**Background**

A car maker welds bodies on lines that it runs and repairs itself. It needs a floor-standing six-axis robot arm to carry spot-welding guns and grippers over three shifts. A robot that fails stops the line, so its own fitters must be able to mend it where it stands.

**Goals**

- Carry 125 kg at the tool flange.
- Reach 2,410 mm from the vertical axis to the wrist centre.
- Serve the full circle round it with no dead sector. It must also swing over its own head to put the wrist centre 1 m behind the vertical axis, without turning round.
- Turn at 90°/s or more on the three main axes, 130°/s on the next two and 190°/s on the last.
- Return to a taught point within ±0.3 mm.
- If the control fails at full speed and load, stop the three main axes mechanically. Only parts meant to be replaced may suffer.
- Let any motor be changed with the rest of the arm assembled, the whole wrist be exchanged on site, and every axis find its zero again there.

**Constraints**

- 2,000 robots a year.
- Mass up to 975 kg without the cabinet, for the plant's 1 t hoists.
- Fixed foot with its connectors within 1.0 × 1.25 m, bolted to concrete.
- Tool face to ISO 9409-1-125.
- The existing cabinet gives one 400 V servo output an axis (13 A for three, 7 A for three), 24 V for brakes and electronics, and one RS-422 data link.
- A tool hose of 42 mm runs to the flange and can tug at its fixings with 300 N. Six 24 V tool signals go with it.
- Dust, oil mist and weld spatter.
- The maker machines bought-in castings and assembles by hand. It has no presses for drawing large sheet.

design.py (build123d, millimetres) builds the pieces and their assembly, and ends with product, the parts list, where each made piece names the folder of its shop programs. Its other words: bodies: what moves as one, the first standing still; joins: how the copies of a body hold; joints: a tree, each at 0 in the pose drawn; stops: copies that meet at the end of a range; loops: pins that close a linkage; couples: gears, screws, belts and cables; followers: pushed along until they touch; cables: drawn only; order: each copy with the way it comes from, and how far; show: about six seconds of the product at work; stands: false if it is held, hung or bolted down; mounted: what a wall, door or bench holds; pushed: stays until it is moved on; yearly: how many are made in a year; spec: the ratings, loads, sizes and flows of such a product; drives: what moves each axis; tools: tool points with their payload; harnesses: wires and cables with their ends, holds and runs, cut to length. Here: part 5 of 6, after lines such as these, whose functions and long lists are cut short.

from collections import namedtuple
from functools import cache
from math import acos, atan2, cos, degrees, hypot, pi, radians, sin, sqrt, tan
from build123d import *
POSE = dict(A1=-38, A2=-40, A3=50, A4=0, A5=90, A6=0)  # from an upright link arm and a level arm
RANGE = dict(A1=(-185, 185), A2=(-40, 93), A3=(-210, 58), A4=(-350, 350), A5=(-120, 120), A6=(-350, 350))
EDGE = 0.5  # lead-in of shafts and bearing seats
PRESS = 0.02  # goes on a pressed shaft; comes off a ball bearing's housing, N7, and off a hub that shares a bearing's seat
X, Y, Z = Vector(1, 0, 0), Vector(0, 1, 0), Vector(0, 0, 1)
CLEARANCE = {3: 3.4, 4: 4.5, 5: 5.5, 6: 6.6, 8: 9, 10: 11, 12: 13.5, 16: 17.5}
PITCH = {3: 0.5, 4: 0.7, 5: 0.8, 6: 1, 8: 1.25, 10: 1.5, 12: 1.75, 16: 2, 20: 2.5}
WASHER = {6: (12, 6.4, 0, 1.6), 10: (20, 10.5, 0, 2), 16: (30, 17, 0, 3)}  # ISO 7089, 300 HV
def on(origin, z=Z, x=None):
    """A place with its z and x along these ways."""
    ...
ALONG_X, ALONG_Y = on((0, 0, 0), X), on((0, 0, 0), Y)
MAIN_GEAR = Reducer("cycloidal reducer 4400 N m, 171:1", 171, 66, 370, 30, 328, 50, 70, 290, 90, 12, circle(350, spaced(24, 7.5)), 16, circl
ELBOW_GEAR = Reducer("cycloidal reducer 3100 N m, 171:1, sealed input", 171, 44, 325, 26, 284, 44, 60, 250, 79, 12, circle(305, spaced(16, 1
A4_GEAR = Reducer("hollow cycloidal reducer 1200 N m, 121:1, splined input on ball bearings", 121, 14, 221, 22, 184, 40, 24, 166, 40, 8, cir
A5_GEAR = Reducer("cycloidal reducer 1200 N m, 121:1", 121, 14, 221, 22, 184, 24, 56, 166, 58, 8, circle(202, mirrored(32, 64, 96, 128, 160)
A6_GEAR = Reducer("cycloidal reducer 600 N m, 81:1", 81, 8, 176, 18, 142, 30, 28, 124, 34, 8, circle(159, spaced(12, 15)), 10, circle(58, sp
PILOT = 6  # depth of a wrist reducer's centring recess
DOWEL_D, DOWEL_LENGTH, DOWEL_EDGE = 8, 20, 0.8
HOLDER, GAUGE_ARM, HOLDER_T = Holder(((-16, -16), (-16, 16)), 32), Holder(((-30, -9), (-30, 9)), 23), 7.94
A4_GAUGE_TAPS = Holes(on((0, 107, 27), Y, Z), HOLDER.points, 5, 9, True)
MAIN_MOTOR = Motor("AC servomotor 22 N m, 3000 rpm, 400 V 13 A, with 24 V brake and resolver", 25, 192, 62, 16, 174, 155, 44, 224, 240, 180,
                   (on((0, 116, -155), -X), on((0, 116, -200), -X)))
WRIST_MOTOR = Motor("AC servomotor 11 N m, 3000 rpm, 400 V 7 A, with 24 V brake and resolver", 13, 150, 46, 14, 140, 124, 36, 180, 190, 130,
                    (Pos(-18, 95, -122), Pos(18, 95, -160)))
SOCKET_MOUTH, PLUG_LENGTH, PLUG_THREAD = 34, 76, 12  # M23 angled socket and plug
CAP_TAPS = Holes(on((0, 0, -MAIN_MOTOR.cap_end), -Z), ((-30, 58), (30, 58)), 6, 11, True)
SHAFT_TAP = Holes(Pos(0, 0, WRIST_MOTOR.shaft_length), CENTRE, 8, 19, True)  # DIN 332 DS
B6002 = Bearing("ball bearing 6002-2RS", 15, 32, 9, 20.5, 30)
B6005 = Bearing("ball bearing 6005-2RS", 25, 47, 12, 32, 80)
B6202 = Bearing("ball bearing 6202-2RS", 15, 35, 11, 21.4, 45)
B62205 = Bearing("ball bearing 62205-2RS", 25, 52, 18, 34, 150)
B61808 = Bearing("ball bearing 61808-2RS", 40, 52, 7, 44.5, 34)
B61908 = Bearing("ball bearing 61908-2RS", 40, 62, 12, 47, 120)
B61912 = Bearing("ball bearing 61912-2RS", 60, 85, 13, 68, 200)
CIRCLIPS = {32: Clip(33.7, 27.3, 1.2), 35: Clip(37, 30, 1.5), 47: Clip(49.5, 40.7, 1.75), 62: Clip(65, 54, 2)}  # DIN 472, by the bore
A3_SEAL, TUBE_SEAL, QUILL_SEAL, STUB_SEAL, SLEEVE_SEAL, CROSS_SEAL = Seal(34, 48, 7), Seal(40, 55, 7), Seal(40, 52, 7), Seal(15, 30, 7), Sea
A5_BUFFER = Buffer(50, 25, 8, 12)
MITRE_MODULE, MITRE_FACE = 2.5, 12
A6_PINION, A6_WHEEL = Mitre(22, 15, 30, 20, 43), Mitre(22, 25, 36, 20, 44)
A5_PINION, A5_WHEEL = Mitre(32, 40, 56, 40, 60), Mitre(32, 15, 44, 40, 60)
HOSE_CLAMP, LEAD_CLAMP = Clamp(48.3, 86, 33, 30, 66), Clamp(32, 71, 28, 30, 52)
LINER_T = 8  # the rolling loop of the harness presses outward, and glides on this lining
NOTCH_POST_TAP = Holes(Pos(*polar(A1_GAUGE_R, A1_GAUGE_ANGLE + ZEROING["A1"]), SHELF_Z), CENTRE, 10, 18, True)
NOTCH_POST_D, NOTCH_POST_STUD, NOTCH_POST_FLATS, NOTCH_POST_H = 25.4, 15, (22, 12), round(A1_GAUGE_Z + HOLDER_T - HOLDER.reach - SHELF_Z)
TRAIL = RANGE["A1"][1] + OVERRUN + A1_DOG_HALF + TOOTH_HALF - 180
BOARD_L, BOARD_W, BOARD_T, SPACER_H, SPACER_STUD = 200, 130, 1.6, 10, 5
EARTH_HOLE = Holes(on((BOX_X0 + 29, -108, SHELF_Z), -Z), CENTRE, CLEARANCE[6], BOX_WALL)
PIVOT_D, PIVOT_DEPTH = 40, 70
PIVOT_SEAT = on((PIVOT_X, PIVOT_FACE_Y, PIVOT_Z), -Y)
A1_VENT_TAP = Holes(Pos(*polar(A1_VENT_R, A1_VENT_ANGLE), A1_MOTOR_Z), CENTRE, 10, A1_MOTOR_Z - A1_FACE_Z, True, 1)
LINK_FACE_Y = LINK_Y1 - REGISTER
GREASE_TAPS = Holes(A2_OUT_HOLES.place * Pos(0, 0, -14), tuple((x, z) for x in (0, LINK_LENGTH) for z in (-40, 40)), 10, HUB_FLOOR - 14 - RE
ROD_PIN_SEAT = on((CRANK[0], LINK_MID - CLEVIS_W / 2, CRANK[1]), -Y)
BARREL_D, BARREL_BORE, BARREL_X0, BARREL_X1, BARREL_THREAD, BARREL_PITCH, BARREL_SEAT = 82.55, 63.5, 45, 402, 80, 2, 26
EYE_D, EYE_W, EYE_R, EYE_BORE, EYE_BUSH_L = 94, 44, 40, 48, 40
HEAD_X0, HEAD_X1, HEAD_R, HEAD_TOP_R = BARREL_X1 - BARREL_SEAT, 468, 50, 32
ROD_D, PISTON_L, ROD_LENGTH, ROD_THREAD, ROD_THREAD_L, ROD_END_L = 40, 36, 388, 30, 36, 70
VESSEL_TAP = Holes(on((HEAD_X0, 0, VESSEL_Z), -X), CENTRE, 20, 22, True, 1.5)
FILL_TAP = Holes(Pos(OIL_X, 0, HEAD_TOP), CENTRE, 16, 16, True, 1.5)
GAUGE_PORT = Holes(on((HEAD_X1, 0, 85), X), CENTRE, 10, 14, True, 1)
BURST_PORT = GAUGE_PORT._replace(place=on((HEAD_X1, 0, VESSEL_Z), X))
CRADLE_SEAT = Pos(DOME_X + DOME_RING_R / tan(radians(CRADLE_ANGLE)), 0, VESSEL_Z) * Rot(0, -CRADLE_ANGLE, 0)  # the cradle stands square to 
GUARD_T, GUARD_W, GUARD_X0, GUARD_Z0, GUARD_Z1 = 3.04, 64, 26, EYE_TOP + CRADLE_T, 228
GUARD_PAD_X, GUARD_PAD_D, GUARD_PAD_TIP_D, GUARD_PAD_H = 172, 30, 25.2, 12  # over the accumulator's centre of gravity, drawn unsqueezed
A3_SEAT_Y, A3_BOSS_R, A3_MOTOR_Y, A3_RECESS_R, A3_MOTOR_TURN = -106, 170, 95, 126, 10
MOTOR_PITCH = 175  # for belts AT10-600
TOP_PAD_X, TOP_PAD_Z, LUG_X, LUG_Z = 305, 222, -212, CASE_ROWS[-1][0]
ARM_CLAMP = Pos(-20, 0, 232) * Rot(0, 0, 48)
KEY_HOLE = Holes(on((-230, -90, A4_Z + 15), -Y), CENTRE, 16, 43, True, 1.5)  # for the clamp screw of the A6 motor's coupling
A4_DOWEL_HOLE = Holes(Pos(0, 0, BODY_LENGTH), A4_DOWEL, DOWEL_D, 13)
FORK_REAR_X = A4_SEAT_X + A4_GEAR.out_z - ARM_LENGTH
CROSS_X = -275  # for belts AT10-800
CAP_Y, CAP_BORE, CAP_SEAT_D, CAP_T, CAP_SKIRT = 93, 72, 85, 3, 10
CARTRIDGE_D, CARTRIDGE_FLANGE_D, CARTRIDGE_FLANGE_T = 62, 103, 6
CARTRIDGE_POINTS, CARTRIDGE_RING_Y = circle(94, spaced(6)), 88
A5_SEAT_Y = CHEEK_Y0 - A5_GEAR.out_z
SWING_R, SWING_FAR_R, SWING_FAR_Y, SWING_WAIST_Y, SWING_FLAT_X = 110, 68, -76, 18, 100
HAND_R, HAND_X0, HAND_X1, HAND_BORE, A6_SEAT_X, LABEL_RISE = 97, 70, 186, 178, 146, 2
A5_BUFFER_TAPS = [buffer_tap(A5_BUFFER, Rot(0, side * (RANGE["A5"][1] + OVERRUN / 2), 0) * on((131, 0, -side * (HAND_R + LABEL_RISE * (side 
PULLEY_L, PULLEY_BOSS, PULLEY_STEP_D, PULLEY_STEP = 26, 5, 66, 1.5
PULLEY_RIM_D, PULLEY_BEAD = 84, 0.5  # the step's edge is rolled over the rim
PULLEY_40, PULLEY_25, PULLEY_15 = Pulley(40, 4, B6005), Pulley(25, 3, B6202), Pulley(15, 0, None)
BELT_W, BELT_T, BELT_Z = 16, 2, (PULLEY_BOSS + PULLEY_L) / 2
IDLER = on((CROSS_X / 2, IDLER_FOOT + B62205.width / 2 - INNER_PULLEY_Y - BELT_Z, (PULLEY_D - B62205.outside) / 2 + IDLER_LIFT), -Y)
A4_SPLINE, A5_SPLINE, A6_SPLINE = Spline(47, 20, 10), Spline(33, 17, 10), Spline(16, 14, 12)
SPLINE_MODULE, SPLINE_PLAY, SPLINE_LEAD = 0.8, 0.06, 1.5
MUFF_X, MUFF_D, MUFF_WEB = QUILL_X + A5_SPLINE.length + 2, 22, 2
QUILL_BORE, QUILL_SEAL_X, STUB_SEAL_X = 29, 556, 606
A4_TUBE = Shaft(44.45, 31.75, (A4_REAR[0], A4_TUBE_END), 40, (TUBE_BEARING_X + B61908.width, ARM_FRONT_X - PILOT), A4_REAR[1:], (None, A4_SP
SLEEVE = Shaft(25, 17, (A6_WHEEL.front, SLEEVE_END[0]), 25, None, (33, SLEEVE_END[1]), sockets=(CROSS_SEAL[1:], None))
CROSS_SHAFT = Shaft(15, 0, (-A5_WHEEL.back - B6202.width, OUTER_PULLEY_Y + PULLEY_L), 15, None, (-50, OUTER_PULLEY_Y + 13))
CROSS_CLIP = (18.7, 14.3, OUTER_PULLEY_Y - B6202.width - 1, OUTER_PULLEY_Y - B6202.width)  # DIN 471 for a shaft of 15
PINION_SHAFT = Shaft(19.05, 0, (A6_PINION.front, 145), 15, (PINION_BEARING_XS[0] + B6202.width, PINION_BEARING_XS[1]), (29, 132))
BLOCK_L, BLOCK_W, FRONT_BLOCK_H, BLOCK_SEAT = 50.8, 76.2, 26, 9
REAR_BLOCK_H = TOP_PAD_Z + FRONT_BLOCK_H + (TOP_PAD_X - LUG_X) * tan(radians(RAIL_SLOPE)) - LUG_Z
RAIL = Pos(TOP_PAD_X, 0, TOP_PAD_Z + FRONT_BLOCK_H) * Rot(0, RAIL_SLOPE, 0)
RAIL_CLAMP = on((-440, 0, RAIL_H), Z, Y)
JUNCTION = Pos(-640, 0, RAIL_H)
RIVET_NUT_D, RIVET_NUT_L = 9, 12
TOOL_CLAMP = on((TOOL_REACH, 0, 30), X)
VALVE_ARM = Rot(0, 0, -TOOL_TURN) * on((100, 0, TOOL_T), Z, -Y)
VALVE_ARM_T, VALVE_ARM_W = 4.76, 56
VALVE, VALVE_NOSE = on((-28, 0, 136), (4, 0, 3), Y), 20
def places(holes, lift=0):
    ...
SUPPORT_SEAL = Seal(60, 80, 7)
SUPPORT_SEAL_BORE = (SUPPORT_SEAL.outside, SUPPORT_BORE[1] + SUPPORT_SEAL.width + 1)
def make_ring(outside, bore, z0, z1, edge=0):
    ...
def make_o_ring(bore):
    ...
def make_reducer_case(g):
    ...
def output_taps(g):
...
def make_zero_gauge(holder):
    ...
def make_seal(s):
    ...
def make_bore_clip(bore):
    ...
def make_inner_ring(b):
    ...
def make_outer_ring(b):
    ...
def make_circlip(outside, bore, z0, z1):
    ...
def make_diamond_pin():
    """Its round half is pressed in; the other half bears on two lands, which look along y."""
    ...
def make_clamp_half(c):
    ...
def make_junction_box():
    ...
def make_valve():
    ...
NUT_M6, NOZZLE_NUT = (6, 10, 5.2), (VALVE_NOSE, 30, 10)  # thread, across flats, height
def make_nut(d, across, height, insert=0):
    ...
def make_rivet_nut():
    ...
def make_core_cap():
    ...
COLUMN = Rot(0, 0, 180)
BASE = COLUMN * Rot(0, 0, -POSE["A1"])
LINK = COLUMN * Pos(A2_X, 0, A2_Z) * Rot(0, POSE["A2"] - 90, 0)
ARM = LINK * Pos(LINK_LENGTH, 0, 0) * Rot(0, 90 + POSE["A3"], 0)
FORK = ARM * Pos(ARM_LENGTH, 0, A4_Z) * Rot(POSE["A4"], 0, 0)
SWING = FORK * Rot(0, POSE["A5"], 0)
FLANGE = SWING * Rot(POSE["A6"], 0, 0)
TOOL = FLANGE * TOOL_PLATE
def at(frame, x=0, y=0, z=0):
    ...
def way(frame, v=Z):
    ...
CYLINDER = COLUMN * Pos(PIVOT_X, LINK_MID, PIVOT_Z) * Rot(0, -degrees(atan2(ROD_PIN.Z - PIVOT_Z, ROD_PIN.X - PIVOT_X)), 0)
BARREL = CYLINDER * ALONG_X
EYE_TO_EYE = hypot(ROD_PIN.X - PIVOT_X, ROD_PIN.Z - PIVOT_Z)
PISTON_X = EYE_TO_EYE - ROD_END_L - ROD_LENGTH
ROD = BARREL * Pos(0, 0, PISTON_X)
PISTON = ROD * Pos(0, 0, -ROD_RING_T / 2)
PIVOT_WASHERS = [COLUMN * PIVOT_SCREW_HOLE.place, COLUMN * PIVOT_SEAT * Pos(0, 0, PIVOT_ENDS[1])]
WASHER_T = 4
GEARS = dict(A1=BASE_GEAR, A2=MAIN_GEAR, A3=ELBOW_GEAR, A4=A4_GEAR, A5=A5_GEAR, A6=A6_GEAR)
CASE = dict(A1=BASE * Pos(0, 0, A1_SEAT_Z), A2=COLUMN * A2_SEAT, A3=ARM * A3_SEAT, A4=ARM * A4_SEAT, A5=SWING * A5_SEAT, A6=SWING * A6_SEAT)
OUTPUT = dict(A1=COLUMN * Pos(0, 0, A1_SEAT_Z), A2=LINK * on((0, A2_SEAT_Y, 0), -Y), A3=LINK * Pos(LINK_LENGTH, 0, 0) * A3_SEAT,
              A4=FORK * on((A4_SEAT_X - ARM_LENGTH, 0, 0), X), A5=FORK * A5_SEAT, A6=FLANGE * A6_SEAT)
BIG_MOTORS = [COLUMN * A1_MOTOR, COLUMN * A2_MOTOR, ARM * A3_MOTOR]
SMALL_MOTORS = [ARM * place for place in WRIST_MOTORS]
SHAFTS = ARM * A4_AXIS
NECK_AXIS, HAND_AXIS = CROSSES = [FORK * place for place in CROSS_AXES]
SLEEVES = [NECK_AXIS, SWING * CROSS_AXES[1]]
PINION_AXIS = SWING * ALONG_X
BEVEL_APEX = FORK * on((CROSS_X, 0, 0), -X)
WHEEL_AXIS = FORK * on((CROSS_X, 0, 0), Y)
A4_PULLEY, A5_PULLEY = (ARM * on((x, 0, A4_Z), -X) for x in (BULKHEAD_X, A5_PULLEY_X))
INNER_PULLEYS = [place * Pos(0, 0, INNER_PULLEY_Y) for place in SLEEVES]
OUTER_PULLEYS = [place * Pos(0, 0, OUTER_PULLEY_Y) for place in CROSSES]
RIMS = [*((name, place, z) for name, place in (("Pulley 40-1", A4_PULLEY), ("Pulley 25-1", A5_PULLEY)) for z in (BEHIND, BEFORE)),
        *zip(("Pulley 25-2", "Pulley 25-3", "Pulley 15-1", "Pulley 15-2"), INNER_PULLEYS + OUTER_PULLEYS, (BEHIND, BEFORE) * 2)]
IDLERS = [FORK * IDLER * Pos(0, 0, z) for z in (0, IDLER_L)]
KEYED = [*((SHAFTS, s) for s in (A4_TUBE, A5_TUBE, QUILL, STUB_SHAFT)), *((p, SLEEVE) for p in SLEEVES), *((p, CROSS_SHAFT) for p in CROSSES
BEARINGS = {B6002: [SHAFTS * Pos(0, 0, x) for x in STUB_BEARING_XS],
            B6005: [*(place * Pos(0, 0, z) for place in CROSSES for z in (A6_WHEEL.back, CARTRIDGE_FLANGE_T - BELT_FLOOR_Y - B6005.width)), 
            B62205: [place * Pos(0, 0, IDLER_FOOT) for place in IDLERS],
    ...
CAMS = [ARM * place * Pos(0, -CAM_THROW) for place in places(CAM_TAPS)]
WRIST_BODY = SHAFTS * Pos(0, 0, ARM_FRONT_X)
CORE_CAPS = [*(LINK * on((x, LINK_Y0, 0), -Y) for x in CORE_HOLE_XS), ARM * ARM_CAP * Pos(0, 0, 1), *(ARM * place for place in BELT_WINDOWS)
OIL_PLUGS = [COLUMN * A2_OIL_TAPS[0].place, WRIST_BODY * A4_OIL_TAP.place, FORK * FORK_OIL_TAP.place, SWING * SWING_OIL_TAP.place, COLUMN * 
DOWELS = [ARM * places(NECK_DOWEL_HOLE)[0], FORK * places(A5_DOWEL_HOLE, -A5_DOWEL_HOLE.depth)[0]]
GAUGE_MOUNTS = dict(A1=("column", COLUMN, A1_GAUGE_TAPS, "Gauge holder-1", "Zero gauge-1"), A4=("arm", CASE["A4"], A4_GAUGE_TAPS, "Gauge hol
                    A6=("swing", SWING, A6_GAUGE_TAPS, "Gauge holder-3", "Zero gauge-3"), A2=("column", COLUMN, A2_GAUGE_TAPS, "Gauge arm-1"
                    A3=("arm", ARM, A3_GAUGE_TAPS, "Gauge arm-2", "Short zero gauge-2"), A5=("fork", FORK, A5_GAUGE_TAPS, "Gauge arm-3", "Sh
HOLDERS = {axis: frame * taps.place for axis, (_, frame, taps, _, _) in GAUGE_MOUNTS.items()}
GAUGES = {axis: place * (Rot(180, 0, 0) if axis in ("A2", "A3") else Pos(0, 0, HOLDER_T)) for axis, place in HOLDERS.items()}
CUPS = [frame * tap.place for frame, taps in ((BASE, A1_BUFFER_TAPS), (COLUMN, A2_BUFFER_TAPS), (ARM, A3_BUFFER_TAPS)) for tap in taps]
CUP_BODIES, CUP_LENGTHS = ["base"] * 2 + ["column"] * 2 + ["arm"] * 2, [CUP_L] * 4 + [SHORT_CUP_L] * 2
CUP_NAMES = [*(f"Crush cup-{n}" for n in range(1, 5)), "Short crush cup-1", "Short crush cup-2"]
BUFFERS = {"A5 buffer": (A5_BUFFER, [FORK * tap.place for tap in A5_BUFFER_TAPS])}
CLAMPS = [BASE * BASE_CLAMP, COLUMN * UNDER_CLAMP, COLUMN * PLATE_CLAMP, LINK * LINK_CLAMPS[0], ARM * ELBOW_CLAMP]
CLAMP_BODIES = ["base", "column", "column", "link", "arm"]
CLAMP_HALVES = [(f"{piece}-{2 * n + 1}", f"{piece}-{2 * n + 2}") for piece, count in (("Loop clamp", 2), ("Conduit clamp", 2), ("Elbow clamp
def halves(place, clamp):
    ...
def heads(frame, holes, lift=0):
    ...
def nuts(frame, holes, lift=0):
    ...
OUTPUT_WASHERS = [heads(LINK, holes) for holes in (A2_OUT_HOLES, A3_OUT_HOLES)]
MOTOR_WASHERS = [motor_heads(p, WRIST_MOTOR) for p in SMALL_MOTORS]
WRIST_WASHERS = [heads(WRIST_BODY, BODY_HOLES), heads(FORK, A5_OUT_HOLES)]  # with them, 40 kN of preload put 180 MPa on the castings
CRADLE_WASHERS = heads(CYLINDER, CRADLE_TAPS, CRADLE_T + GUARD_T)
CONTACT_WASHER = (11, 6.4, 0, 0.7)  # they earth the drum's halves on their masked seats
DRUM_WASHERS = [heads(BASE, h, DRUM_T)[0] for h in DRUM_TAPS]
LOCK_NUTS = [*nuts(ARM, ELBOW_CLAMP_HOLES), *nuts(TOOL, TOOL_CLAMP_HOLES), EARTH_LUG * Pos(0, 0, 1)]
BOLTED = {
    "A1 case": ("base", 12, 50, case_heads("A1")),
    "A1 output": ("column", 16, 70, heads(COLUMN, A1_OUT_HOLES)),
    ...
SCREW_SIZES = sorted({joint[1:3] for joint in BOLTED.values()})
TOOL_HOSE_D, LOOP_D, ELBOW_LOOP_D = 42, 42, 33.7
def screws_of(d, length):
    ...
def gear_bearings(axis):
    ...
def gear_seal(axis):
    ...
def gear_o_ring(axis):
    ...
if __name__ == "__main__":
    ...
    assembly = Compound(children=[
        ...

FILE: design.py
        BIG_MOTORS[2] * make_main_input(ELBOW_GEAR, A3_MOTOR_Y - LINK_FACE_Y - 10),  # A3 input gear-1
        CASE["A4"] * make_reducer_case(A4_GEAR),  # A4 reducer case-1
        OUTPUT["A4"] * make_reducer_output(A4_GEAR),  # A4 reducer output-1
        *gear_bearings("A4"),  # A4 reducer bearing
        gear_seal("A4"),  # A4 reducer seal-1
        gear_o_ring("A4"),  # A4 reducer O-ring-1
        SHAFTS * make_a4_input(),  # A4 input gear-1
        SHAFTS * Pos(0, 0, INPUT_RING_X) * make_o_ring(A4_TUBE.seat_d - 1),  # A4 input O-ring-1
        CASE["A5"] * make_reducer_case(A5_GEAR),  # A5 reducer case-1
        OUTPUT["A5"] * make_reducer_output(A5_GEAR),  # A5 reducer output-1
        *gear_bearings("A5"),  # A5 reducer bearing
        gear_seal("A5"),  # A5 reducer seal-1
        gear_o_ring("A5"),  # A5 reducer O-ring-1
        OUTPUT["A5"] * make_wrist_input(A5_GEAR, CROSS_SHAFT.seat_d, -A5_GEAR.back, -CROSS_SHAFT.ends[0] - A5_SEAT_Y),  # A5 input gear-1
        CASE["A6"] * make_reducer_case(A6_GEAR),  # A6 reducer case-1
        OUTPUT["A6"] * make_reducer_output(A6_GEAR),  # A6 reducer output-1
        *gear_bearings("A6"),  # A6 reducer bearing
        gear_seal("A6"),  # A6 reducer seal-1
        gear_o_ring("A6"),  # A6 reducer O-ring-1
        CASE["A6"] * make_wrist_input(A6_GEAR, PINION_SHAFT.seat_d, -A6_GEAR.back, PINION_SHAFT.ends[1] + 1 - A6_SEAT_X),  # A6 input gear-1
        *[p * Pos(0, 0, -DOWEL_LENGTH / 2) * make_ring(DOWEL_D, 0, 0, DOWEL_LENGTH, DOWEL_EDGE) for p in DOWELS],  # Dowel
        WRIST_BODY * places(A4_DOWEL_HOLE)[0] * make_diamond_pin(),  # Diamond pin-1

        SHAFTS * make_a4_tube(),  # A4 tube-1
        SHAFTS * make_a5_tube(),  # A5 tube-1
        SHAFTS * make_a6_shaft(),  # A6 shaft-1
        SHAFTS * make_quill(),  # Quill-1
        SHAFTS * make_stub_shaft(),  # Stub shaft-1
        SHAFTS * Pos(0, 0, MUFF_X) * make_muff(),  # Spline muff-1
        *[p * make_sleeve() for p in SLEEVES],  # Sleeve
        *[p * make_cross_shaft() for p in CROSSES],  # Cross shaft
        PINION_AXIS * make_pinion_shaft(),  # Pinion shaft-1
        *[place * p * make_key() for place, s in KEYED for p in key_places(s)],  # Key
        WRIST_BODY * Pos(0, 0, TUBE_SEAL_Z) * make_seal(TUBE_SEAL),  # Tube seal-1
        SHAFTS * Pos(0, 0, QUILL_SEAL_X) * make_seal(QUILL_SEAL),  # Quill seal-1
        SHAFTS * Pos(0, 0, STUB_SEAL_X) * make_seal(STUB_SEAL),  # Stub seal-1
        *[p * Pos(0, 0, SLEEVE_SEAL_Y) * make_seal(SLEEVE_SEAL) for p in CROSSES],  # Sleeve seal
        *[p * Pos(0, 0, SLEEVE.ends[0]) * make_seal(CROSS_SEAL) for p in SLEEVES],  # Cross shaft seal
        HAND_AXIS * Pos(0, 0, -SWING_FAR_Y - SUPPORT_SEAL_BORE[1]) * make_seal(SUPPORT_SEAL),  # Support seal-1
        *[p * Pos(0, 0, CARTRIDGE_RING_Y) * make_o_ring(CARTRIDGE_D - 5) for p in CROSSES],  # Cartridge O-ring
        SMALL_MOTORS[2] * make_coupling(),  # Coupling-1
        SMALL_MOTORS[0] * make_motor_pulley(MOTOR_BELT_ZS[0]),  # Motor pulley-1
        SMALL_MOTORS[1] * make_motor_pulley(MOTOR_BELT_ZS[1]),  # Short motor pulley-1
        *[p * make_tension_cam() for p in CAMS],  # Tension cam
        A4_PULLEY * make_pulley(PULLEY_40),  # Pulley 40-1
        *[p * make_pulley(PULLEY_25) for p in (A5_PULLEY, *INNER_PULLEYS)],  # Pulley 25
        *[p * make_pulley(PULLEY_15) for p in OUTER_PULLEYS],  # Pulley 15
        *[p * Pos(0, 0, z) * make_ring(PULLEY_RIM_D, PULLEY_STEP_D, 0, PULLEY_STEP - PULLEY_BEAD) for _, p, z in RIMS],  # Pulley rim
        *[p * Pos(0, 0, BELT_Z) * Rot(0, 0, turn) * make_belt(MOTOR_PITCH) for p, turn in ((A4_PULLEY, -90), (A5_PULLEY, 90))],  # Motor belt
        *[p * Pos(0, 0, BELT_Z) * make_belt(-CROSS_X, (-CROSS_X / 2, IDLER.position.Z, B62205.outside / 2)) for p in (INNER_PULLEYS[0], OUTER_PULLEYS[0])],  # Wrist belt
        *[p * make_idler_eccentric() for p in IDLERS],  # Idler eccentric
        *[p * make_inner_ring(B62205) for p in BEARINGS[B62205]],  # Bearing 62205 inner
        *[p * make_outer_ring(B62205) for p in BEARINGS[B62205]],  # Bearing 62205 outer
        BEVEL_APEX * make_mitre_gear(A5_PINION),  # A5 bevel pinion-1
        WHEEL_AXIS * make_mitre_gear(A5_WHEEL),  # A5 bevel wheel-1
        *[p * make_mitre_gear(A6_PINION) for p in (BEVEL_APEX, PINION_AXIS)],  # A6 bevel pinion
        *[p * make_mitre_gear(A6_WHEEL) for p in SLEEVES],  # A6 bevel wheel
        *[p * make_cartridge() for p in CROSSES],  # Cartridge
        FORK * on((FORK_REAR_X - PILOT, 0, 0), X) * make_neck_plate(),  # Neck plate-1
        *[p * make_inner_ring(B6005) for p in BEARINGS[B6005]],  # Bearing 6005 inner
        *[p * make_outer_ring(B6005) for p in BEARINGS[B6005]],  # Bearing 6005 outer
        *[p * make_inner_ring(B6202) for p in BEARINGS[B6202]],  # Bearing 6202 inner
        *[p * make_outer_ring(B6202) for p in BEARINGS[B6202]],  # Bearing 6202 outer
        *[p * make_inner_ring(B61908) for p in BEARINGS[B61908]],  # Bearing 61908 inner
        *[p * make_outer_ring(B61908) for p in BEARINGS[B61908]],  # Bearing 61908 outer
        *[p * make_inner_ring(B61912) for p in BEARINGS[B61912]],  # Bearing 61912 inner
        *[p * make_outer_ring(B61912) for p in BEARINGS[B61912]],  # Bearing 61912 outer
        *[p * make_inner_ring(B6002) for p in BEARINGS[B6002]],  # Bearing 6002 inner
        *[p * make_outer_ring(B6002) for p in BEARINGS[B6002]],  # Bearing 6002 outer
        *[p * make_inner_ring(B61808) for p in BEARINGS[B61808]],  # Bearing 61808 inner
        *[p * make_outer_ring(B61808) for p in BEARINGS[B61808]],  # Bearing 61808 outer
        *[p * Pos(0, 0, B6202.width) * make_bore_clip(B6202.outside) for p in BEARINGS[B6202][:5]],  # Bore circlip
        BEARINGS[B6002][1] * Pos(0, 0, B6002.width) * make_bore_clip(B6002.outside),  # Circlip 32-1
        BEARINGS[B6005][4] * Pos(0, 0, B6005.width) * make_bore_clip(B6005.outside),  # Circlip 47-1
        *[p * Pos(0, 0, B61908.width) * make_bore_clip(B61908.outside) for p in BEARINGS[B61908][::2]],  # Circlip 62
        *[p * make_circlip(*CROSS_CLIP) for p in CROSSES],  # Shaft circlip

        BARREL * make_cylinder_eye(),  # Cylinder eye-1
        BARREL * ALONG_X * make_ring(EYE_BORE + 4 * PRESS, PIVOT_D, -EYE_BUSH_L / 2, EYE_BUSH_L / 2, EDGE),  # Eye bush-1
        BARREL * VENT_TAP.place * make_fitting(BREATHER),  # Breather-1
        BARREL * make_barrel(),  # Barrel-1
        BARREL * make_lock_ring(),  # Barrel lock nut-1
        BARREL * Pos(0, 0, BARREL_X1 - SEAL_T) * make_ring(76, 66, 0, SEAL_T),  # Barrel seal-1
        CYLINDER * make_cylinder_head(),  # Cylinder head-1
        BARREL * make_ring(*ROD_SEAL),  # Rod seal-1
        BARREL * make_ring(ROD_BUSH[0] + 2 * PRESS, *ROD_BUSH[1:], 0.3),  # Rod bush-1
        BARREL * make_ring(ROD_WIPER[0] + 0.3, *ROD_WIPER[1:]),  # Rod wiper-1
        CYLINDER * BURST_PORT.place * make_fitting(BURST_PLUG),  # Bursting plug-1
        CYLINDER * VESSEL_TAP.place * make_accumulator(),  # Accumulator-1
        CYLINDER * make_accumulator_guard(),  # Accumulator guard-1
        CYLINDER * Pos(GUARD_PAD_X, 0, GUARD_Z1) * make_guard_pad(),  # Guard pad-1
        CYLINDER * make_accumulator_cradle(),  # Accumulator cradle-1

        CYLINDER * CRADLE_SEAT * make_cradle_lining(),  # Cradle lining-1
        CYLINDER * FILL_TAP.place * make_fitting(OIL_PLUG),  # Filling plug-1
        CYLINDER * GAUGE_PORT.place * make_fitting(MANOMETER),  # Pressure gauge-1
        ROD * make_piston_rod(),  # Piston rod-1
        ROD * make_ring(ROD_RING_D, ROD_THREAD + 0.2, -ROD_RING_T, 0),  # Rod ring-1
        PISTON * make_piston(),  # Piston-1
        PISTON * make_ring(*PISTON_SEAL),  # Piston seal-1
        *[PISTON * Pos(0, 0, z) * make_circlip(*GUIDE_RING) for z in GUIDE_RING_ZS],  # Guide ring
        BARREL * Pos(0, 0, EYE_TO_EYE) * make_rod_end(),  # Rod end-1
        COLUMN * PIVOT_SEAT * make_pivot_pin(),  # Pivot pin-1
        *[p * make_ring(44, CLEARANCE[12], 0, WASHER_T) for p in PIVOT_WASHERS],  # Pivot washer
        LINK * ROD_PIN_SEAT * make_rod_pin(),  # Rod pin-1
        LINK * ROD_PIN_SEAT * make_circlip(*ROD_CLIP),  # Pin circlip-1

        *[p * make_core_cap() for p in CORE_CAPS],  # Core cap
        WHEEL_AXIS * Pos(0, 0, CAP_Y) * make_bearing_cap(),  # Bearing cap-1
        *[p * make_fitting(OIL_PLUG) for p in OIL_PLUGS],  # Oil plug
        ARM * KEY_HOLE.place * make_fitting(OIL_PLUG),  # Blanking screw-1
        *[p * make_fitting(NIPPLE) for p in heads(LINK, GREASE_TAPS)[::2]],  # Grease nipple
        *[p * make_fitting(GREASE_RELIEF) for p in (*heads(LINK, GREASE_TAPS)[1::2], COLUMN * A1_VENT_TAP.place)],  # Grease relief
        *[HOLDERS[axis] * make_gauge_holder(HOLDER) for axis in ("A1", "A4", "A6")],  # Gauge holder
        *[GAUGES[axis] * make_zero_gauge(HOLDER) for axis in ("A1", "A4", "A6")],  # Zero gauge
        *[HOLDERS[axis] * make_gauge_holder(GAUGE_ARM) for axis in ("A2", "A3", "A5")],  # Gauge arm
        *[GAUGES[axis] * make_zero_gauge(GAUGE_ARM) for axis in ("A2", "A3", "A5")],  # Short zero gauge
        BASE * NOTCH_POST_TAP.place * make_notch_post(),  # Notch post-1
        BASE * make_trailing_ring(),  # Trailing ring-1
        *[p * make_crush_cup() for p in CUPS[:4]],  # Crush cup
        *[p * make_crush_cup(SHORT_CUP_L) for p in CUPS[4:]],  # Short crush cup
        *[p * Pos(0, 0, length) * make_buffer_plug() for p, length in zip(CUPS, CUP_LENGTHS)],  # Buffer plug
        *[FORK * tap.place * make_buffer(A5_BUFFER) for tap in A5_BUFFER_TAPS],  # A5 buffer
        *[FORK * tap.place * make_buffer_plate(A5_BUFFER) for tap in A5_BUFFER_TAPS],  # A5 buffer plate
        *[p * make_clamp_half(HOSE_CLAMP._replace(bore=LOOP_D)) for place in CLAMPS[:2] for p in halves(place, HOSE_CLAMP)],  # Loop clamp
        *[p * make_clamp_half(HOSE_CLAMP) for place in CLAMPS[2:4] for p in halves(place, HOSE_CLAMP)],  # Conduit clamp
        *[p * make_clamp_half(HOSE_CLAMP._replace(bore=ELBOW_LOOP_D)) for p in halves(CLAMPS[4], HOSE_CLAMP)],  # Elbow clamp
        *[p * make_clamp_half(LEAD_CLAMP) for p in halves(ARM * ARM_CLAMP, LEAD_CLAMP)],  # Lead clamp
        ARM * make_elbow_bracket(),  # Elbow bracket-1
        ARM * Pos(TOP_PAD_X, 0, TOP_PAD_Z) * make_rail_block(FRONT_BLOCK_H),  # Front rail block-1
        ARM * Pos(LUG_X, 0, LUG_Z) * make_rail_block(REAR_BLOCK_H),  # Rear rail block-1
        ARM * RAIL * make_hose_rail(),  # Hose rail-1
        ARM * RAIL * JUNCTION * make_junction_box(),  # Junction box-1
        *[p * make_clamp_half(LEAD_CLAMP._replace(bore=TOOL_HOSE_D)) for p in halves(ARM * RAIL * RAIL_CLAMP, LEAD_CLAMP)],  # Rail clamp
        TOOL * make_tool_plate(),  # Tool plate-1
        *[p * make_clamp_half(HOSE_CLAMP._replace(bore=TOOL_HOSE_D)) for p in halves(TOOL * TOOL_CLAMP, HOSE_CLAMP)],  # Tool clamp
        TOOL * VALVE_ARM * make_valve_arm(),  # Valve arm-1
        TOOL * VALVE_ARM * VALVE * make_valve(),  # Air nozzle-1
        TOOL * VALVE_ARM * VALVE * Pos(0, 0, -VALVE_ARM_T - NOZZLE_NUT[2]) * make_nut(*NOZZLE_NUT),  # Nozzle nut-1

        nuts(BASE, EARTH_HOLE)[0] * make_nut(*NUT_M6),  # Nut M6-1
        *[p * make_nut(*NUT_M6, 1.8) for p in LOCK_NUTS],  # Lock nut M6
        *[p * make_rivet_nut() for holes in RIVET_NUT_HOLES for p in heads(ARM * RAIL, holes)],  # Rivet nut
        *[p * make_ring(*WASHER[6]) for p in CRADLE_WASHERS],  # Washer M6
        *[p * make_ring(*WASHER[10]) for seats in MOTOR_WASHERS + WRIST_WASHERS for p in seats],  # Washer M10
        *[p * make_ring(*CONTACT_WASHER) for p in DRUM_WASHERS],  # Contact washer
        *[p * make_ring(*WASHER[16]) for seats in OUTPUT_WASHERS for p in seats],  # Washer M16
        *screws_of(3, 8),  # Screw M3x8
        *screws_of(3, 10),  # Screw M3x10
        *screws_of(4, 10),  # Screw M4x10
        *screws_of(4, 12),  # Screw M4x12
        *screws_of(4, 25),  # Screw M4x25
        *screws_of(5, 14),  # Screw M5x14
        *screws_of(5, 16),  # Screw M5x16
        *screws_of(5, 25),  # Screw M5x25
        *screws_of(5, 65),  # Screw M5x65
        *screws_of(6, 12),  # Screw M6x12
        *screws_of(6, 16),  # Screw M6x16
        *screws_of(6, 25),  # Screw M6x25
        *screws_of(6, 30),  # Screw M6x30
        *screws_of(6, 65),  # Screw M6x65
        *screws_of(6, 70),  # Screw M6x70
        *screws_of(6, 75),  # Screw M6x75
        *screws_of(6, 80),  # Screw M6x80
        *screws_of(8, 16),  # Screw M8x16
        *screws_of(8, 20),  # Screw M8x20
        *screws_of(8, 25),  # Screw M8x25
        *screws_of(8, 35),  # Screw M8x35
        *screws_of(10, 16),  # Screw M10x16
        *screws_of(10, 30),  # Screw M10x30
        *screws_of(10, 35),  # Screw M10x35
        *screws_of(10, 40),  # Screw M10x40
        *screws_of(10, 100),  # Screw M10x100
        *screws_of(12, 25),  # Screw M12x25
        *screws_of(12, 35),  # Screw M12x35
        *screws_of(12, 50),  # Screw M12x50
        *screws_of(12, 250),  # Screw M12x250
        *screws_of(16, 60),  # Screw M16x60
        *screws_of(16, 70),  # Screw M16x70
    ])


# ================================================================ the product
ORANGE, BLACK = "#f47a20 paint", "#1e1e20 paint"
IRON, ALLOY, BAR, STEEL, TEMPERED, SHEET, PLATE = "ductile iron", "aluminium A356", "aluminium 6061-T6", "steel C45", "alloy steel 42CrMo4", "steel DC01", "structural steel S355"
MADE = {
    "Base": (IRON, ORANGE), "Column": (IRON, ORANGE), "Link arm": (ALLOY, ORANGE), "Arm": (ALLOY, ORANGE), "Wrist body": (ALLOY, ORANGE), "Wrist fork": (ALLOY, ORANGE),
    "Belt cover": (ALLOY, ORANGE), "Swing housing": (ALLOY, ORANGE), "A5 cap": (BAR, ORANGE), "Seal rim": (BAR, "black anodised aluminium"),
    "Tool flange": (TEMPERED, "blackened steel"), "Flange lid": (STEEL, "blackened steel"),
    "A4 tube": (TEMPERED, "steel"), "A5 tube": (TEMPERED, "steel"), "A6 shaft": (TEMPERED, "steel"), "Sleeve": (TEMPERED, "steel"), "Cross shaft": (TEMPERED, "steel"), "Pinion shaft": (TEMPERED, "steel"),
    "Quill": (TEMPERED, "steel"), "Stub shaft": (TEMPERED, "steel"),
    "Motor pulley": (STEEL, "steel"), "Short motor pulley": (STEEL, "steel"), "Pulley 40": (STEEL, "steel"), "Pulley 25": (STEEL, "steel"), "Pulley 15": (STEEL, "steel"),
    "Cartridge": (STEEL, "steel"), "Neck plate": (STEEL, "steel"), "Idler eccentric": (STEEL, "steel"), "Tension cam": (STEEL, "blackened steel"), "Cover gasket": ("rubber NBR", "black rubber"),
    "Trailing ring": (IRON, BLACK), "Crush cup": (BAR, "aluminium"), "Short crush cup": (BAR, "aluminium"), "Gauge holder": (PLATE, "blackened steel"), "Gauge arm": (PLATE, "blackened steel"), "Notch post": (STEEL, "blackened steel"),
    "Cylinder eye": (STEEL, BLACK), "Barrel": (PLATE, BLACK), "Cylinder head": (IRON, BLACK), "Piston rod": (TEMPERED, "chrome"), "Piston": ("cast iron", "steel"),
    "Pivot pin": (TEMPERED, "steel"), "Rod pin": (TEMPERED, "steel"), "Accumulator guard": (PLATE, BLACK),
    "Front drum": (SHEET, BLACK), "Rear drum": (SHEET, BLACK), "Connector box": (ALLOY, BLACK), "Box lid": (SHEET, BLACK), "Box gasket": ("rubber NBR", "black rubber"), "Motor guard": (SHEET, BLACK),
    "Elbow bracket": (PLATE, BLACK), "Tool plate": (PLATE, "zinc steel"), "Valve arm": (PLATE, "zinc steel"),
    "Hose rail": ("aluminium 6063-T6", "aluminium"), "Front rail block": (BAR, "aluminium"), "Rear rail block": (BAR, "aluminium"), "Accumulator cradle": (PLATE, BLACK),
    "Bearing cap": (BAR, "black anodised aluminium"), "Resolver board": ("FR4", "green plastic"),
}


def thread(male, d, z0, z1, pitch=None, place=Location()):
    return {"male": male, "d": d, "pitch": pitch or PITCH[d], "from": at(place, z=z0), "to": at(place, z=z1)}


def threads(holes):
    return [thread(False, holes.d, 0, -holes.depth, place=p) for p in places(holes)]


def bought(name, finish="steel", material="steel", **more):
    return {"bought": name, "finish": finish, "material": material, **more}


def rubber(name, **more):
    return bought(name, "black rubber", "rubber NBR", **more)


def fitting(name, sizes, finish="blackened steel", **more):
    return bought(name, finish, threads=[thread(True, sizes[0], 0, -sizes[2], sizes[1])], **more)


def motor_pieces(kind, m):
    sockets = [thread(True, 23, SOCKET_MOUTH, SOCKET_MOUTH - PLUG_THREAD, 1, s) for s in m.sockets]
    return {f"{kind} motor housing": bought(m.name, BLACK, "aluminium", grams=440 * m.kg, threads=sockets + threads(CAP_TAPS) * (m is MAIN_MOTOR)),
            f"{kind} motor stator": bought(m.name, "copper", grams=220 * m.kg), f"{kind} motor rotor": bought(m.name, grams=260 * m.kg, threads=threads(SHAFT_TAP) * (m is WRIST_MOTOR)),
            f"{kind} motor brake": bought(m.name, grams=70 * m.kg), f"{kind} motor resolver": bought(m.name, "brass", grams=10 * m.kg)}


def reducer_pieces(kind, g):
    return {f"{kind} reducer case": bought(g.name, ORANGE, grams=300 * g.kg, threads=threads(A4_GAUGE_TAPS) * (g is A4_GEAR)), f"{kind} reducer bearing": bought(g.name, grams=30 * g.kg),
            f"{kind} reducer output": bought(g.name, ORANGE, grams=600 * g.kg, threads=threads(output_taps(g)) * (g is not A4_GEAR)),
            f"{kind} reducer seal": rubber(g.name), f"{kind} reducer O-ring": rubber(g.name)}


def buffer_pieces(kind, b):
    name = f"polyurethane stop buffer {b.d} x {b.length}, 95 Shore A, on a steel plate with stud M{b.thread}"
    return {kind: bought(name, "black rubber", "polyurethane rubber"), f"{kind} plate": bought(name, "zinc steel", threads=[thread(True, b.thread, 0, -b.stud)])}


pieces = {name: {"folder": name.lower().replace(" ", "_"), "material": material, "finish": finish} for name, (material, finish) in MADE.items()}
pieces["Barrel"]["threads"] = [thread(True, BARREL_THREAD, z, z + length * way_in, BARREL_PITCH) for z, way_in, length in zip((BARREL_X0 + SEAL_T, BARREL_X1 - SEAL_T), (1, -1), BARREL_THREADS)]
pieces["Notch post"]["threads"] = [thread(True, NOTCH_POST_TAP.d, -NOTCH_POST_STUD, -3)]
pieces["Base"]["threads"] = threads(NOTCH_POST_TAP)
pieces["Cylinder eye"]["threads"] = [thread(False, BARREL_THREAD, BARREL_X0 + BARREL_SEAT, BARREL_X0 + 5, BARREL_PITCH)]
pieces["Cylinder head"]["threads"] = [thread(False, BARREL_THREAD, HEAD_X0, BARREL_X1 - 5, BARREL_PITCH, ALONG_X)]
pieces["Piston rod"]["threads"] = [thread(True, ROD_THREAD, z + ROD_THREAD_L * out, z + 5 * out, BARREL_PITCH) for z, out in ((0, -1), (ROD_LENGTH, 1))]
pieces["Piston"]["threads"] = [thread(False, ROD_THREAD, 0, -PISTON_L, BARREL_PITCH)]
for name in ("Pulley 40", "Pulley 25", "Pulley 15"):
    pieces[name]["set"] = True
pieces |= {
    **motor_pieces("Main", MAIN_MOTOR), **motor_pieces("Wrist", WRIST_MOTOR), "Main motor O-ring": rubber(MAIN_MOTOR.name),
    **reducer_pieces("Main", MAIN_GEAR), **{name: piece for axis in ("A1", "A3", "A4", "A5", "A6") for name, piece in reducer_pieces(axis, GEARS[axis]).items()},
    **{f"{axis} input gear": bought(g.name) for axis, g in GEARS.items()},
    "A3 input seal": rubber(ELBOW_GEAR.name), "A4 input O-ring": rubber(A4_GEAR.name),
    **{f"Bearing {number} {ring}": bought(b.name, grams=b.grams * share) for ring, share in (("inner", 0.35), ("outer", 0.65))
       for number, b in ((6002, B6002), (6005, B6005), (6202, B6202), (62205, B62205), (61808, B61808), (61908, B61908), (61912, B61912))},
    **{name: rubber("radial shaft lip seal {} x {} x {}".format(*s)) for name, s in
       (("Tube seal", TUBE_SEAL), ("Quill seal", QUILL_SEAL), ("Stub seal", STUB_SEAL), ("Sleeve seal", SLEEVE_SEAL), ("Cross shaft seal", CROSS_SEAL), ("Support seal", SUPPORT_SEAL))},
    **{name: piece for kind, (b, _) in BUFFERS.items() for name, piece in buffer_pieces(kind, b).items()},
    **{f"Screw M{d}x{length}": {"bought": f"ISO4762 M{d}x{length}", "finish": "blackened steel"} for d, length in SCREW_SIZES},
    **{name: bought(f"mitre gear module {MITRE_MODULE}, {g.teeth} teeth, bore {g.bore}, hardened") for name, g in
       (("A5 bevel pinion", A5_PINION), ("A5 bevel wheel", A5_WHEEL), ("A6 bevel pinion", A6_PINION), ("A6 bevel wheel", A6_WHEEL))},
    "Dowel": {"bought": f"ISO2338 {DOWEL_D}x{DOWEL_LENGTH}"},
    "Diamond pin": bought(f"diamond locating pin {DOWEL_D} x {DOWEL_LENGTH}, shank p6, hardened"),
    **{f"Washer M{d}": {"bought": f"ISO7089 M{d}", "finish": "blackened steel"} for d in WASHER},
    "Screw M6x30": {"bought": "ISO4762 M6x30", "finish": "zinc steel"},  # the earth stud
    "Nut M6": {"bought": "ISO4032 M6", "finish": "zinc steel"},
    "Lock nut M6": {"bought": "ISO7040 M6", "finish": "zinc steel"},
    "Rivet nut": bought("blind rivet nut M6, small countersunk head, knurled", "zinc steel", set=True, threads=[thread(False, 6, -5, -RIVET_NUT_L)]),
    "Key": bought("parallel key DIN 6885-3 A 5x3x14"),
    "Contact washer": bought("serrated lock washer DIN 6798 A 6.4", "zinc steel"),
    "Spline muff": bought(f"splined coupling sleeve, module {SPLINE_MODULE}, {A6_SPLINE.teeth} teeth, {MUFF_D} x 30"),
    "Cartridge O-ring": rubber(f"ORING {CARTRIDGE_D - 5}x3"),
    "Coupling": bought("servo coupling with clamp hubs, bores 24 and 15, 30 N m", "aluminium", "aluminium", grams=160),
    "Pulley rim": bought("pulley flange 84 x 66 x 1", "zinc steel"),
    "Motor belt": bought("toothed belt 16 AT10-600", "black rubber", "TPU"),
    "Wrist belt": bought("toothed belt 16 AT10-800", "black rubber", "TPU"),
    **{name: bought(f"circlip DIN 472 {bore}x{CIRCLIPS[bore].t}", "blackened steel", "spring steel", flexible=True)
       for name, bore in (("Bore circlip", 35), ("Circlip 32", 32), ("Circlip 47", 47), ("Circlip 62", 62))},
    "Shaft circlip": bought("circlip DIN 471 15x1", "blackened steel", "spring steel", flexible=True),
    "Pin circlip": bought("circlip DIN 471 35x1.5", "blackened steel", "spring steel", flexible=True),
    "Flange seal": rubber("lip seal 160 x 172 x 7"),
    "Rod seal": rubber("hydraulic rod seal 40 x 48 x 8"),
    "Rod wiper": rubber("press-in rod wiper 40 x 50 x 7 with brass scraping lip"),
    "Rod bush": bought("bronze guide bush ISO 4379 40 x 50 x 25", "bronze", "bronze"),
    "Guide ring": bought("split piston guide ring 63.5 x 60.4 x 6, bronze-filled PTFE", "brown plastic", "PTFE", flexible=True),
    "Bursting plug": fitting("bursting disc plug 160 bar, M10x1 with captive seal", BURST_PLUG, "stainless steel"),
    "Barrel lock nut": bought("slotted lock nut KM 16, M80x2", "blackened steel", threads=[thread(False, *LOCK_RING[1:], BARREL_PITCH)]),
    "Piston seal": rubber("hydraulic piston seal 63.5 x 54 x 8"),
    "Barrel seal": bought("copper sealing ring 66 x 76 x 1", "copper", "copper"),
    "Rod ring": bought("copper sealing ring DIN 7603 30 x 36 x 2", "copper", "copper"),
    "Breather": fitting("sintered breather M5", BREATHER, "brass"),
    "Eye bush": bought("graphite-plugged bronze bush ISO 4379 40 x 48 x 40", "bronze", "bronze"),
    "Rod end": bought("hydraulic rod end with plain bearing, bore 35, M30x2", "blackened steel", threads=[thread(False, ROD_THREAD, -ROD_END_L, ROD_THREAD_L + 3 - ROD_END_L, BARREL_PITCH)]),
    "Accumulator": bought("diaphragm accumulator 3.5 l, 250 bar, nitrogen, M20x1.5 with captive seal", BLACK, grams=11000, threads=[thread(True, 20, 0, -18, VESSEL_TAP.fine)]),
    "Cradle lining": rubber("rubber edge channel 8 x 10 for sheet of 5, 60 Shore A, 80 long"),
    "Guard pad": rubber(f"FOOT {GUARD_PAD_D}x{GUARD_PAD_H}"),  # self-adhesive, 60 Shore A
    "Filling plug": fitting("filling valve plug M16x1.5 with captive seal", OIL_PLUG),
    "Pressure gauge": fitting("pressure gauge 40 mm, 250 bar, M10x1 with captive seal", MANOMETER, "stainless steel", grams=90),
    "Pivot washer": bought("washer ISO 7094 12", "blackened steel"),
    "Core cap": bought("closure cap for a bore of 88", "dark grey plastic", "LDPE"),
    "Oil plug": fitting("magnetic oil plug M16x1.5 with captive seal", OIL_PLUG),  # reducers and bevel gears run in fluid grease, each room filled to 85 %
    "Blanking screw": fitting("blanking screw DIN 908 M16x1.5", OIL_PLUG),
    "Grease nipple": fitting("grease nipple DIN 71412 M10x1", NIPPLE, "zinc steel"),
    "Grease relief": fitting("grease relief fitting M10x1, 0.3 bar", GREASE_RELIEF, "zinc steel"),
    "Zero gauge": fitting("gauge cartridge M10 with cap, sealed sprung pin of 30", GAUGE),
    "Short zero gauge": fitting("gauge cartridge M10 with cap, sealed sprung pin of 21", GAUGE),
    "Buffer plug": bought("polyurethane plug buffer 38 x 8 for a bore of 34, 95 Shore A", "black rubber", "polyurethane rubber"),
    "Cable entry": bought("split cable entry frame 76 x 76, IP65, with gasket and sealing insert for 13 cables", "black plastic", "PA6", grams=110),
    **{f"{half} liner": bought(f"polyamide wear sheet {LINER_T}, cut for the {half.lower()} drum", "black plastic", "PA6") for half in ("Front", "Rear")},
    "Conduit clamp": bought("pipe clamp half DIN 3015 group 6", "black plastic", "PP"),
    "Loop clamp": bought("pipe clamp half DIN 3015 group 6, 42, black", "black plastic", "PP"),
    "Elbow clamp": bought("pipe clamp half DIN 3015 group 6, 33.7", "black plastic", "PP"),
    "Lead clamp": bought("pipe clamp half DIN 3015 group 5", "black plastic", "PP"),
    "Rail clamp": bought("pipe clamp half DIN 3015 group 5, 42", "#7f93a6 plastic", "PP"),
    "Tool clamp": bought("pipe clamp half DIN 3015 group 6, 42", "#1f7a4a plastic", "PP"),
    "Spacer": bought("hexagon spacer M3x10, male and female", "brass", "brass", threads=[thread(True, 3, 0, -SPACER_STUD), thread(False, 3, SPACER_H, 2)]),
    "Power inlet": bought("heavy-duty bulkhead connector 24 B, 46 poles, 500 V 16 A, IP65 with flange gasket", "grey paint", "aluminium", grams=380),
    "Signal inlet": bought("M23 flange socket, 12 poles, IP67 with flange gasket", "nickel", "brass", grams=60),
    "Motor plug": bought("M23 cable plug", "nickel", "brass", grams=110, threads=[thread(False, 23, 0, PLUG_THREAD + 2, 1)]),
    "Junction box": bought("tool signal distributor 24 V, M12", "grey paint", "aluminium", grams=450),
    "Air nozzle": bought("blow nozzle with M20 nose", "aluminium", "aluminium", grams=260, threads=[thread(True, VALVE_NOSE, 0, -18)]),
    "Nozzle nut": bought("thin nut M20", "zinc steel", threads=[thread(False, VALVE_NOSE, 0, 10)]),
}


def some(piece, *numbers):
    return [f"{piece}-{n}" for n in numbers]


def one(*names):
    return [f"{name}-1" for name in names]


def screws(joint):
    """The names of a bolted joint's screws."""
    _, d, length, seats = BOLTED[joint]
    before = sum(len(other[3]) for other in list(BOLTED.values())[:list(BOLTED).index(joint)] if other[1:3] == (d, length))
    return some(f"Screw M{d}x{length}", *range(before + 1, before + len(seats) + 1))


def motor(axis):
    """A motor's fixed parts; its rotor comes last."""
    kind, n = ("Main", axis) if axis <= 3 else ("Wrist", axis - 3)
    return [f"{kind} motor {part}-{n}" for part in ("housing", "stator", "brake", "resolver", *["O-ring"] * (axis <= 3), "rotor")]


def reducer(axis):
    """A reducer's case with what it carries; output and input come last."""
    kind = "Main" if axis == 2 else f"A{axis}"
    return [*(f"{kind} reducer {part}-1" for part in ("case", "seal", "O-ring")), *some(f"{kind} reducer bearing", 1, 2), f"{kind} reducer output-1", f"A{axis} input gear-1"]


def inner(number, *ns):
    return some(f"Bearing {number} inner", *ns)


def outer(number, *ns):
    return some(f"Bearing {number} outer", *ns)


def bearing(number, n):
    return inner(number, n) + outer(number, n)


def washers(d, joint, count, before=0):
    return some(f"Washer M{d}", *range(before + joint * count + 1, before + (joint + 1) * count + 1))


def buffers(kind, *ns):
    return some(kind, *ns) + some(f"{kind} plate", *ns)


GREASE_FITTINGS, RIVET_NUTS = some("Grease nipple", 1, 2) + some("Grease relief", 1, 2), some("Rivet nut", 1, 2, 3, 4)
BODY_WASHERS, CHEEK_WASHERS = washers(10, 1, 12), washers(10, 0, 16, 24)
MOTOR_PULLEYS = {4: "Motor pulley-1", 5: "Short motor pulley-1"}
bodies = {
    "base": [*one("Base", "Front drum", "Rear drum", "Front liner", "Rear liner", "Connector box", "Box lid", "Resolver board", "Nut M6"), "Lock nut M6-5", *reducer(1)[:-2]],
    "trailing stop": ["Trailing ring-1"],
    "column": [*one("Column", "Motor guard", "Pivot pin"), *some("Oil plug", 1, 5), "Grease relief-3", reducer(1)[-2], *reducer(2)[:-2], *motor(1)[:-1], *motor(2)[:-1], *some("Motor plug", 1, 2, 3, 4),
               *some("Pivot washer", 1, 2), *CUP_NAMES[2:4], *some("Buffer plug", 3, 4)],
    "link": [*one("Link arm", "Rod pin", "Pin circlip"), reducer(2)[-2], reducer(3)[-2], *some("Core cap", 1, 2), *GREASE_FITTINGS, *washers(16, 0, 12), *washers(16, 1, 12)],
    "arm": [*one("Arm", "Wrist body", "Tube seal", "A3 input seal", "Circlip 62", "Elbow bracket", "Front rail block", "Rear rail block", "Hose rail", "Junction box"), *reducer(3)[:-2], *reducer(4)[:-2],
            *(part for k in (3, 4, 5, 6) for part in motor(k)[:-1]), *some("Motor plug", *range(5, 13)), *washers(10, 0, 12), *outer(61908, 1, 2), *some("Motor belt", 1, 2), "Blanking screw-1",
            *BODY_WASHERS, *one("Dowel", "Diamond pin"), *some("Tension cam", 1, 2), *some("Core cap", 3, 4, 5), "Oil plug-2", *CUP_NAMES[4:], *some("Buffer plug", 5, 6),
            *some("Lead clamp", 1, 2), *some("Rail clamp", 1, 2), *some("Lock nut M6", 1, 2), *RIVET_NUTS],
    "fork": [*one("Wrist fork", "Belt cover", "Cover gasket", "A5 cap", "Neck plate", "Bearing cap", "Bore circlip"), reducer(4)[-2], reducer(5)[-2], *some("Cartridge", 1, 2), *outer(6005, 1, 2, 3, 4),
             *some("Cartridge O-ring", 1, 2), *some("Sleeve seal", 1, 2), *outer(61908, 3), "Circlip 62-2", *outer(6202, 1, 7), *inner(61912, 1), *some("Wrist belt", 1, 2),
             *some("Idler eccentric", 1, 2), *inner(62205, 1, 2), "Oil plug-3", "Dowel-2", *CHEEK_WASHERS, *buffers("A5 buffer", 1, 2)],
    "swing": [*one("Swing housing", "Seal rim", "Flange seal", "Support seal"), *reducer(5)[:-2], *reducer(6)[:-2], *outer(6202, 2, 6), *outer(61912, 1), "Bore circlip-2", "Oil plug-4"],
    "flange": [*one("Tool flange", "Flange lid", "Tool plate", "Valve arm", "Air nozzle", "Nozzle nut"), reducer(6)[-2], *some("Tool clamp", 1, 2), *some("Lock nut M6", 3, 4)],
    "cylinder": one("Barrel", "Barrel seal", "Barrel lock nut", "Cylinder eye", "Eye bush", "Breather", "Cylinder head", "Rod bush", "Rod seal", "Rod wiper",
                    "Accumulator", "Accumulator guard", "Guard pad", "Accumulator cradle", "Cradle lining", "Filling plug", "Pressure gauge", "Bursting plug") + washers(6, 0, 2),
    "rod": [*one("Piston rod", "Rod ring", "Piston", "Piston seal", "Rod end"), *some("Guide ring", 1, 2)],
    **{f"A{k} rotor": [motor(k)[-1], reducer(k)[-1]] for k in (1, 2, 3)},
    **{f"A{k} rotor": [motor(k)[-1], pulley] for k, pulley in MOTOR_PULLEYS.items()},
    "A4 shaft": [*one("A4 tube", "A4 input gear", "A4 input O-ring", "Quill seal", "Pulley 40", "Circlip 47", "Key"), *inner(61908, 1, 2), *outer(6005, 5), *outer(61808, 1)],
    "A5 shaft": [*one("A5 tube", "Quill", "Stub seal", "Circlip 32", "A5 bevel pinion", "Pulley 25"), *some("Key", 2, 3), "Bore circlip-3",
                 *inner(6005, 5), *inner(61808, 1), *inner(61908, 3), *outer(6202, 3), *outer(6002, 1, 2)],
    "A5 cross shaft": [*one("Cross shaft", "A5 bevel wheel", "Pulley 15", "Shaft circlip"), *some("Key", 9, 10), *inner(6202, 1, 4)],
    "A5 input": ["Cross shaft-2", "A5 input gear-1", "Pulley 15-2", "Shaft circlip-2", *some("Key", 11, 12), *inner(6202, 5, 7)],
    "A6 rotor": [motor(6)[-1], *one("Coupling", "A6 shaft", "Spline muff", "Stub shaft", "A6 bevel pinion"), "Key-4", *inner(6202, 3), *inner(6002, 1, 2)],
    "A6 neck sleeve": [*one("Sleeve", "A6 bevel wheel", "Cross shaft seal"), "Pulley 25-2", "Bore circlip-4", *some("Key", 5, 6), *inner(6005, 1, 2), *outer(6202, 4)],
    "A6 hand sleeve": ["Sleeve-2", "A6 bevel wheel-2", "Cross shaft seal-2", "Pulley 25-3", "Bore circlip-5", *some("Key", 7, 8), *inner(6005, 3, 4), *outer(6202, 5)],
    "A6 input": [*one("Pinion shaft", "A6 input gear"), "A6 bevel pinion-2", *some("Key", 13, 14), *inner(6202, 2, 6)],
    "A6 idler": outer(62205, 1),
    "A5 idler": outer(62205, 2),
}
STAKED = [*([pulley, f"Pulley rim-{n}"] for n, (pulley, _, _) in enumerate(RIMS, 1)), *([nut, "Hose rail-1"] for nut in RIVET_NUTS)]
for pulley, rim in STAKED[:len(RIMS)]:
    next(copies for copies in bodies.values() if pulley in copies).append(rim)
for name, joint in BOLTED.items():
    bodies[joint[0]] += screws(name)
for body, names in zip(CLAMP_BODIES, CLAMP_HALVES):
    bodies[body] += names
for body, _, _, *names in GAUGE_MOUNTS.values():
    bodies[body] += names

PRESSED = {  # the main input gears are shrunk on warm
    "Link arm-1": ["Rod pin-1", *some("Core cap", 1, 2)],
    "Arm-1": [*some("Core cap", 3, 4, 5), "Dowel-1", *outer(61908, 1)],
    "Wrist body-1": ["Diamond pin-1", "Tube seal-1"],
    "Wrist fork-1": [*one("A5 cap", "Bearing cap"), "Dowel-2"], "A5 cap-1": outer(6202, 7),
    "Neck plate-1": outer(61908, 3), "Cartridge-1": ["Sleeve seal-1", *outer(6005, 1, 2)], "Cartridge-2": ["Sleeve seal-2", *outer(6005, 3, 4)],
    "Swing housing-1": ["Seal rim-1", "Support seal-1", *outer(61912, 1)], "Seal rim-1": ["Flange seal-1"], "Tool flange-1": ["Flange lid-1"],
    "Cylinder eye-1": ["Eye bush-1"], "Cylinder head-1": one("Rod bush", "Rod wiper"),
    **{motor(k)[-1]: [reducer(k)[-1]] for k in (1, 2, 3)},
    **{pulley: [motor(k)[-1]] for k, pulley in MOTOR_PULLEYS.items()},
    "A4 tube-1": ["Pulley 40-1", *inner(61908, 1, 2)], "Pulley 40-1": outer(6005, 5), "A4 input gear-1": ["Quill seal-1"],
    "A5 tube-1": ["Pulley 25-1", *inner(6005, 5)], **{f"Pulley 25-{n}": outer(6202, n + 2) for n in (1, 2, 3)},
    "A6 shaft-1": inner(6202, 3),
    "Quill-1": [*one("A5 bevel pinion", "Stub seal"), *inner(61908, 3), *inner(61808, 1)],
    "Stub shaft-1": ["A6 bevel pinion-1", *inner(6002, 1, 2)],
    "Sleeve-1": ["A6 bevel wheel-1", "Pulley 25-2", "Cross shaft seal-1", *inner(6005, 1, 2)],
    "Sleeve-2": ["A6 bevel wheel-2", "Pulley 25-3", "Cross shaft seal-2", *inner(6005, 3, 4)],
    "Cross shaft-1": [*one("A5 bevel wheel", "Pulley 15"), *inner(6202, 1, 4)],
    "Cross shaft-2": ["A5 input gear-1", "Pulley 15-2", *inner(6202, 5)],
    "Pinion shaft-1": ["A6 input gear-1", "A6 bevel pinion-2", *inner(6202, 2, 6)],
    **{f"Idler eccentric-{n}": inner(62205, n) for n in (1, 2)},
    **{cup: [f"Buffer plug-{n}"] for n, cup in enumerate(CUP_NAMES, 1)},
}


def hinge(name, parent, child, frame, axis=Z, **more):
    return {"name": name, "type": "hinge", "on": parent, "moves": child, "at": at(frame), "axis": way(frame, axis), **more}


def main_axis(name, parent, child, frame, axis):
    return hinge(name, parent, child, frame, axis, range=[limit - POSE[name] for limit in RANGE[name]])

joints = [
    main_axis("A1", "base", "column", COLUMN, Z), main_axis("A2", "column", "link", LINK, Y), main_axis("A3", "link", "arm", ARM, Y),
    main_axis("A4", "arm", "fork", FORK, X), main_axis("A5", "fork", "swing", SWING, Y), main_axis("A6", "swing", "flange", FLANGE, X),
    hinge("trailing stop", "base", "trailing stop", CASE["A1"], range=[-TRAIL, TRAIL]),
    hinge("cylinder pivot", "column", "cylinder", CYLINDER, Y),
    {"name": "piston", "type": "slide", "on": "cylinder", "moves": "rod", "at": at(ROD), "axis": way(ROD), "range": [x + ROD_RING_T / 2 - PISTON_X for x in (BARREL_X0 + PISTON_L, BARREL_X1)]},
    *(hinge(name, parent, name, frame) for name, parent, frame in (
        ("A1 rotor", "column", BIG_MOTORS[0]), ("A2 rotor", "column", BIG_MOTORS[1]), ("A3 rotor", "arm", BIG_MOTORS[2]),
        ("A4 shaft", "arm", SHAFTS), ("A4 rotor", "arm", SMALL_MOTORS[0]),
        ("A5 input", "fork", HAND_AXIS), ("A5 cross shaft", "fork", NECK_AXIS), ("A5 shaft", "fork", SHAFTS), ("A5 rotor", "arm", SMALL_MOTORS[1]),
        ("A6 input", "swing", PINION_AXIS), ("A6 hand sleeve", "swing", HAND_AXIS), ("A6 neck sleeve", "fork", NECK_AXIS), ("A6 rotor", "fork", SHAFTS),
        ("A6 idler", "fork", IDLERS[0]), ("A5 idler", "fork", IDLERS[1]))),
]
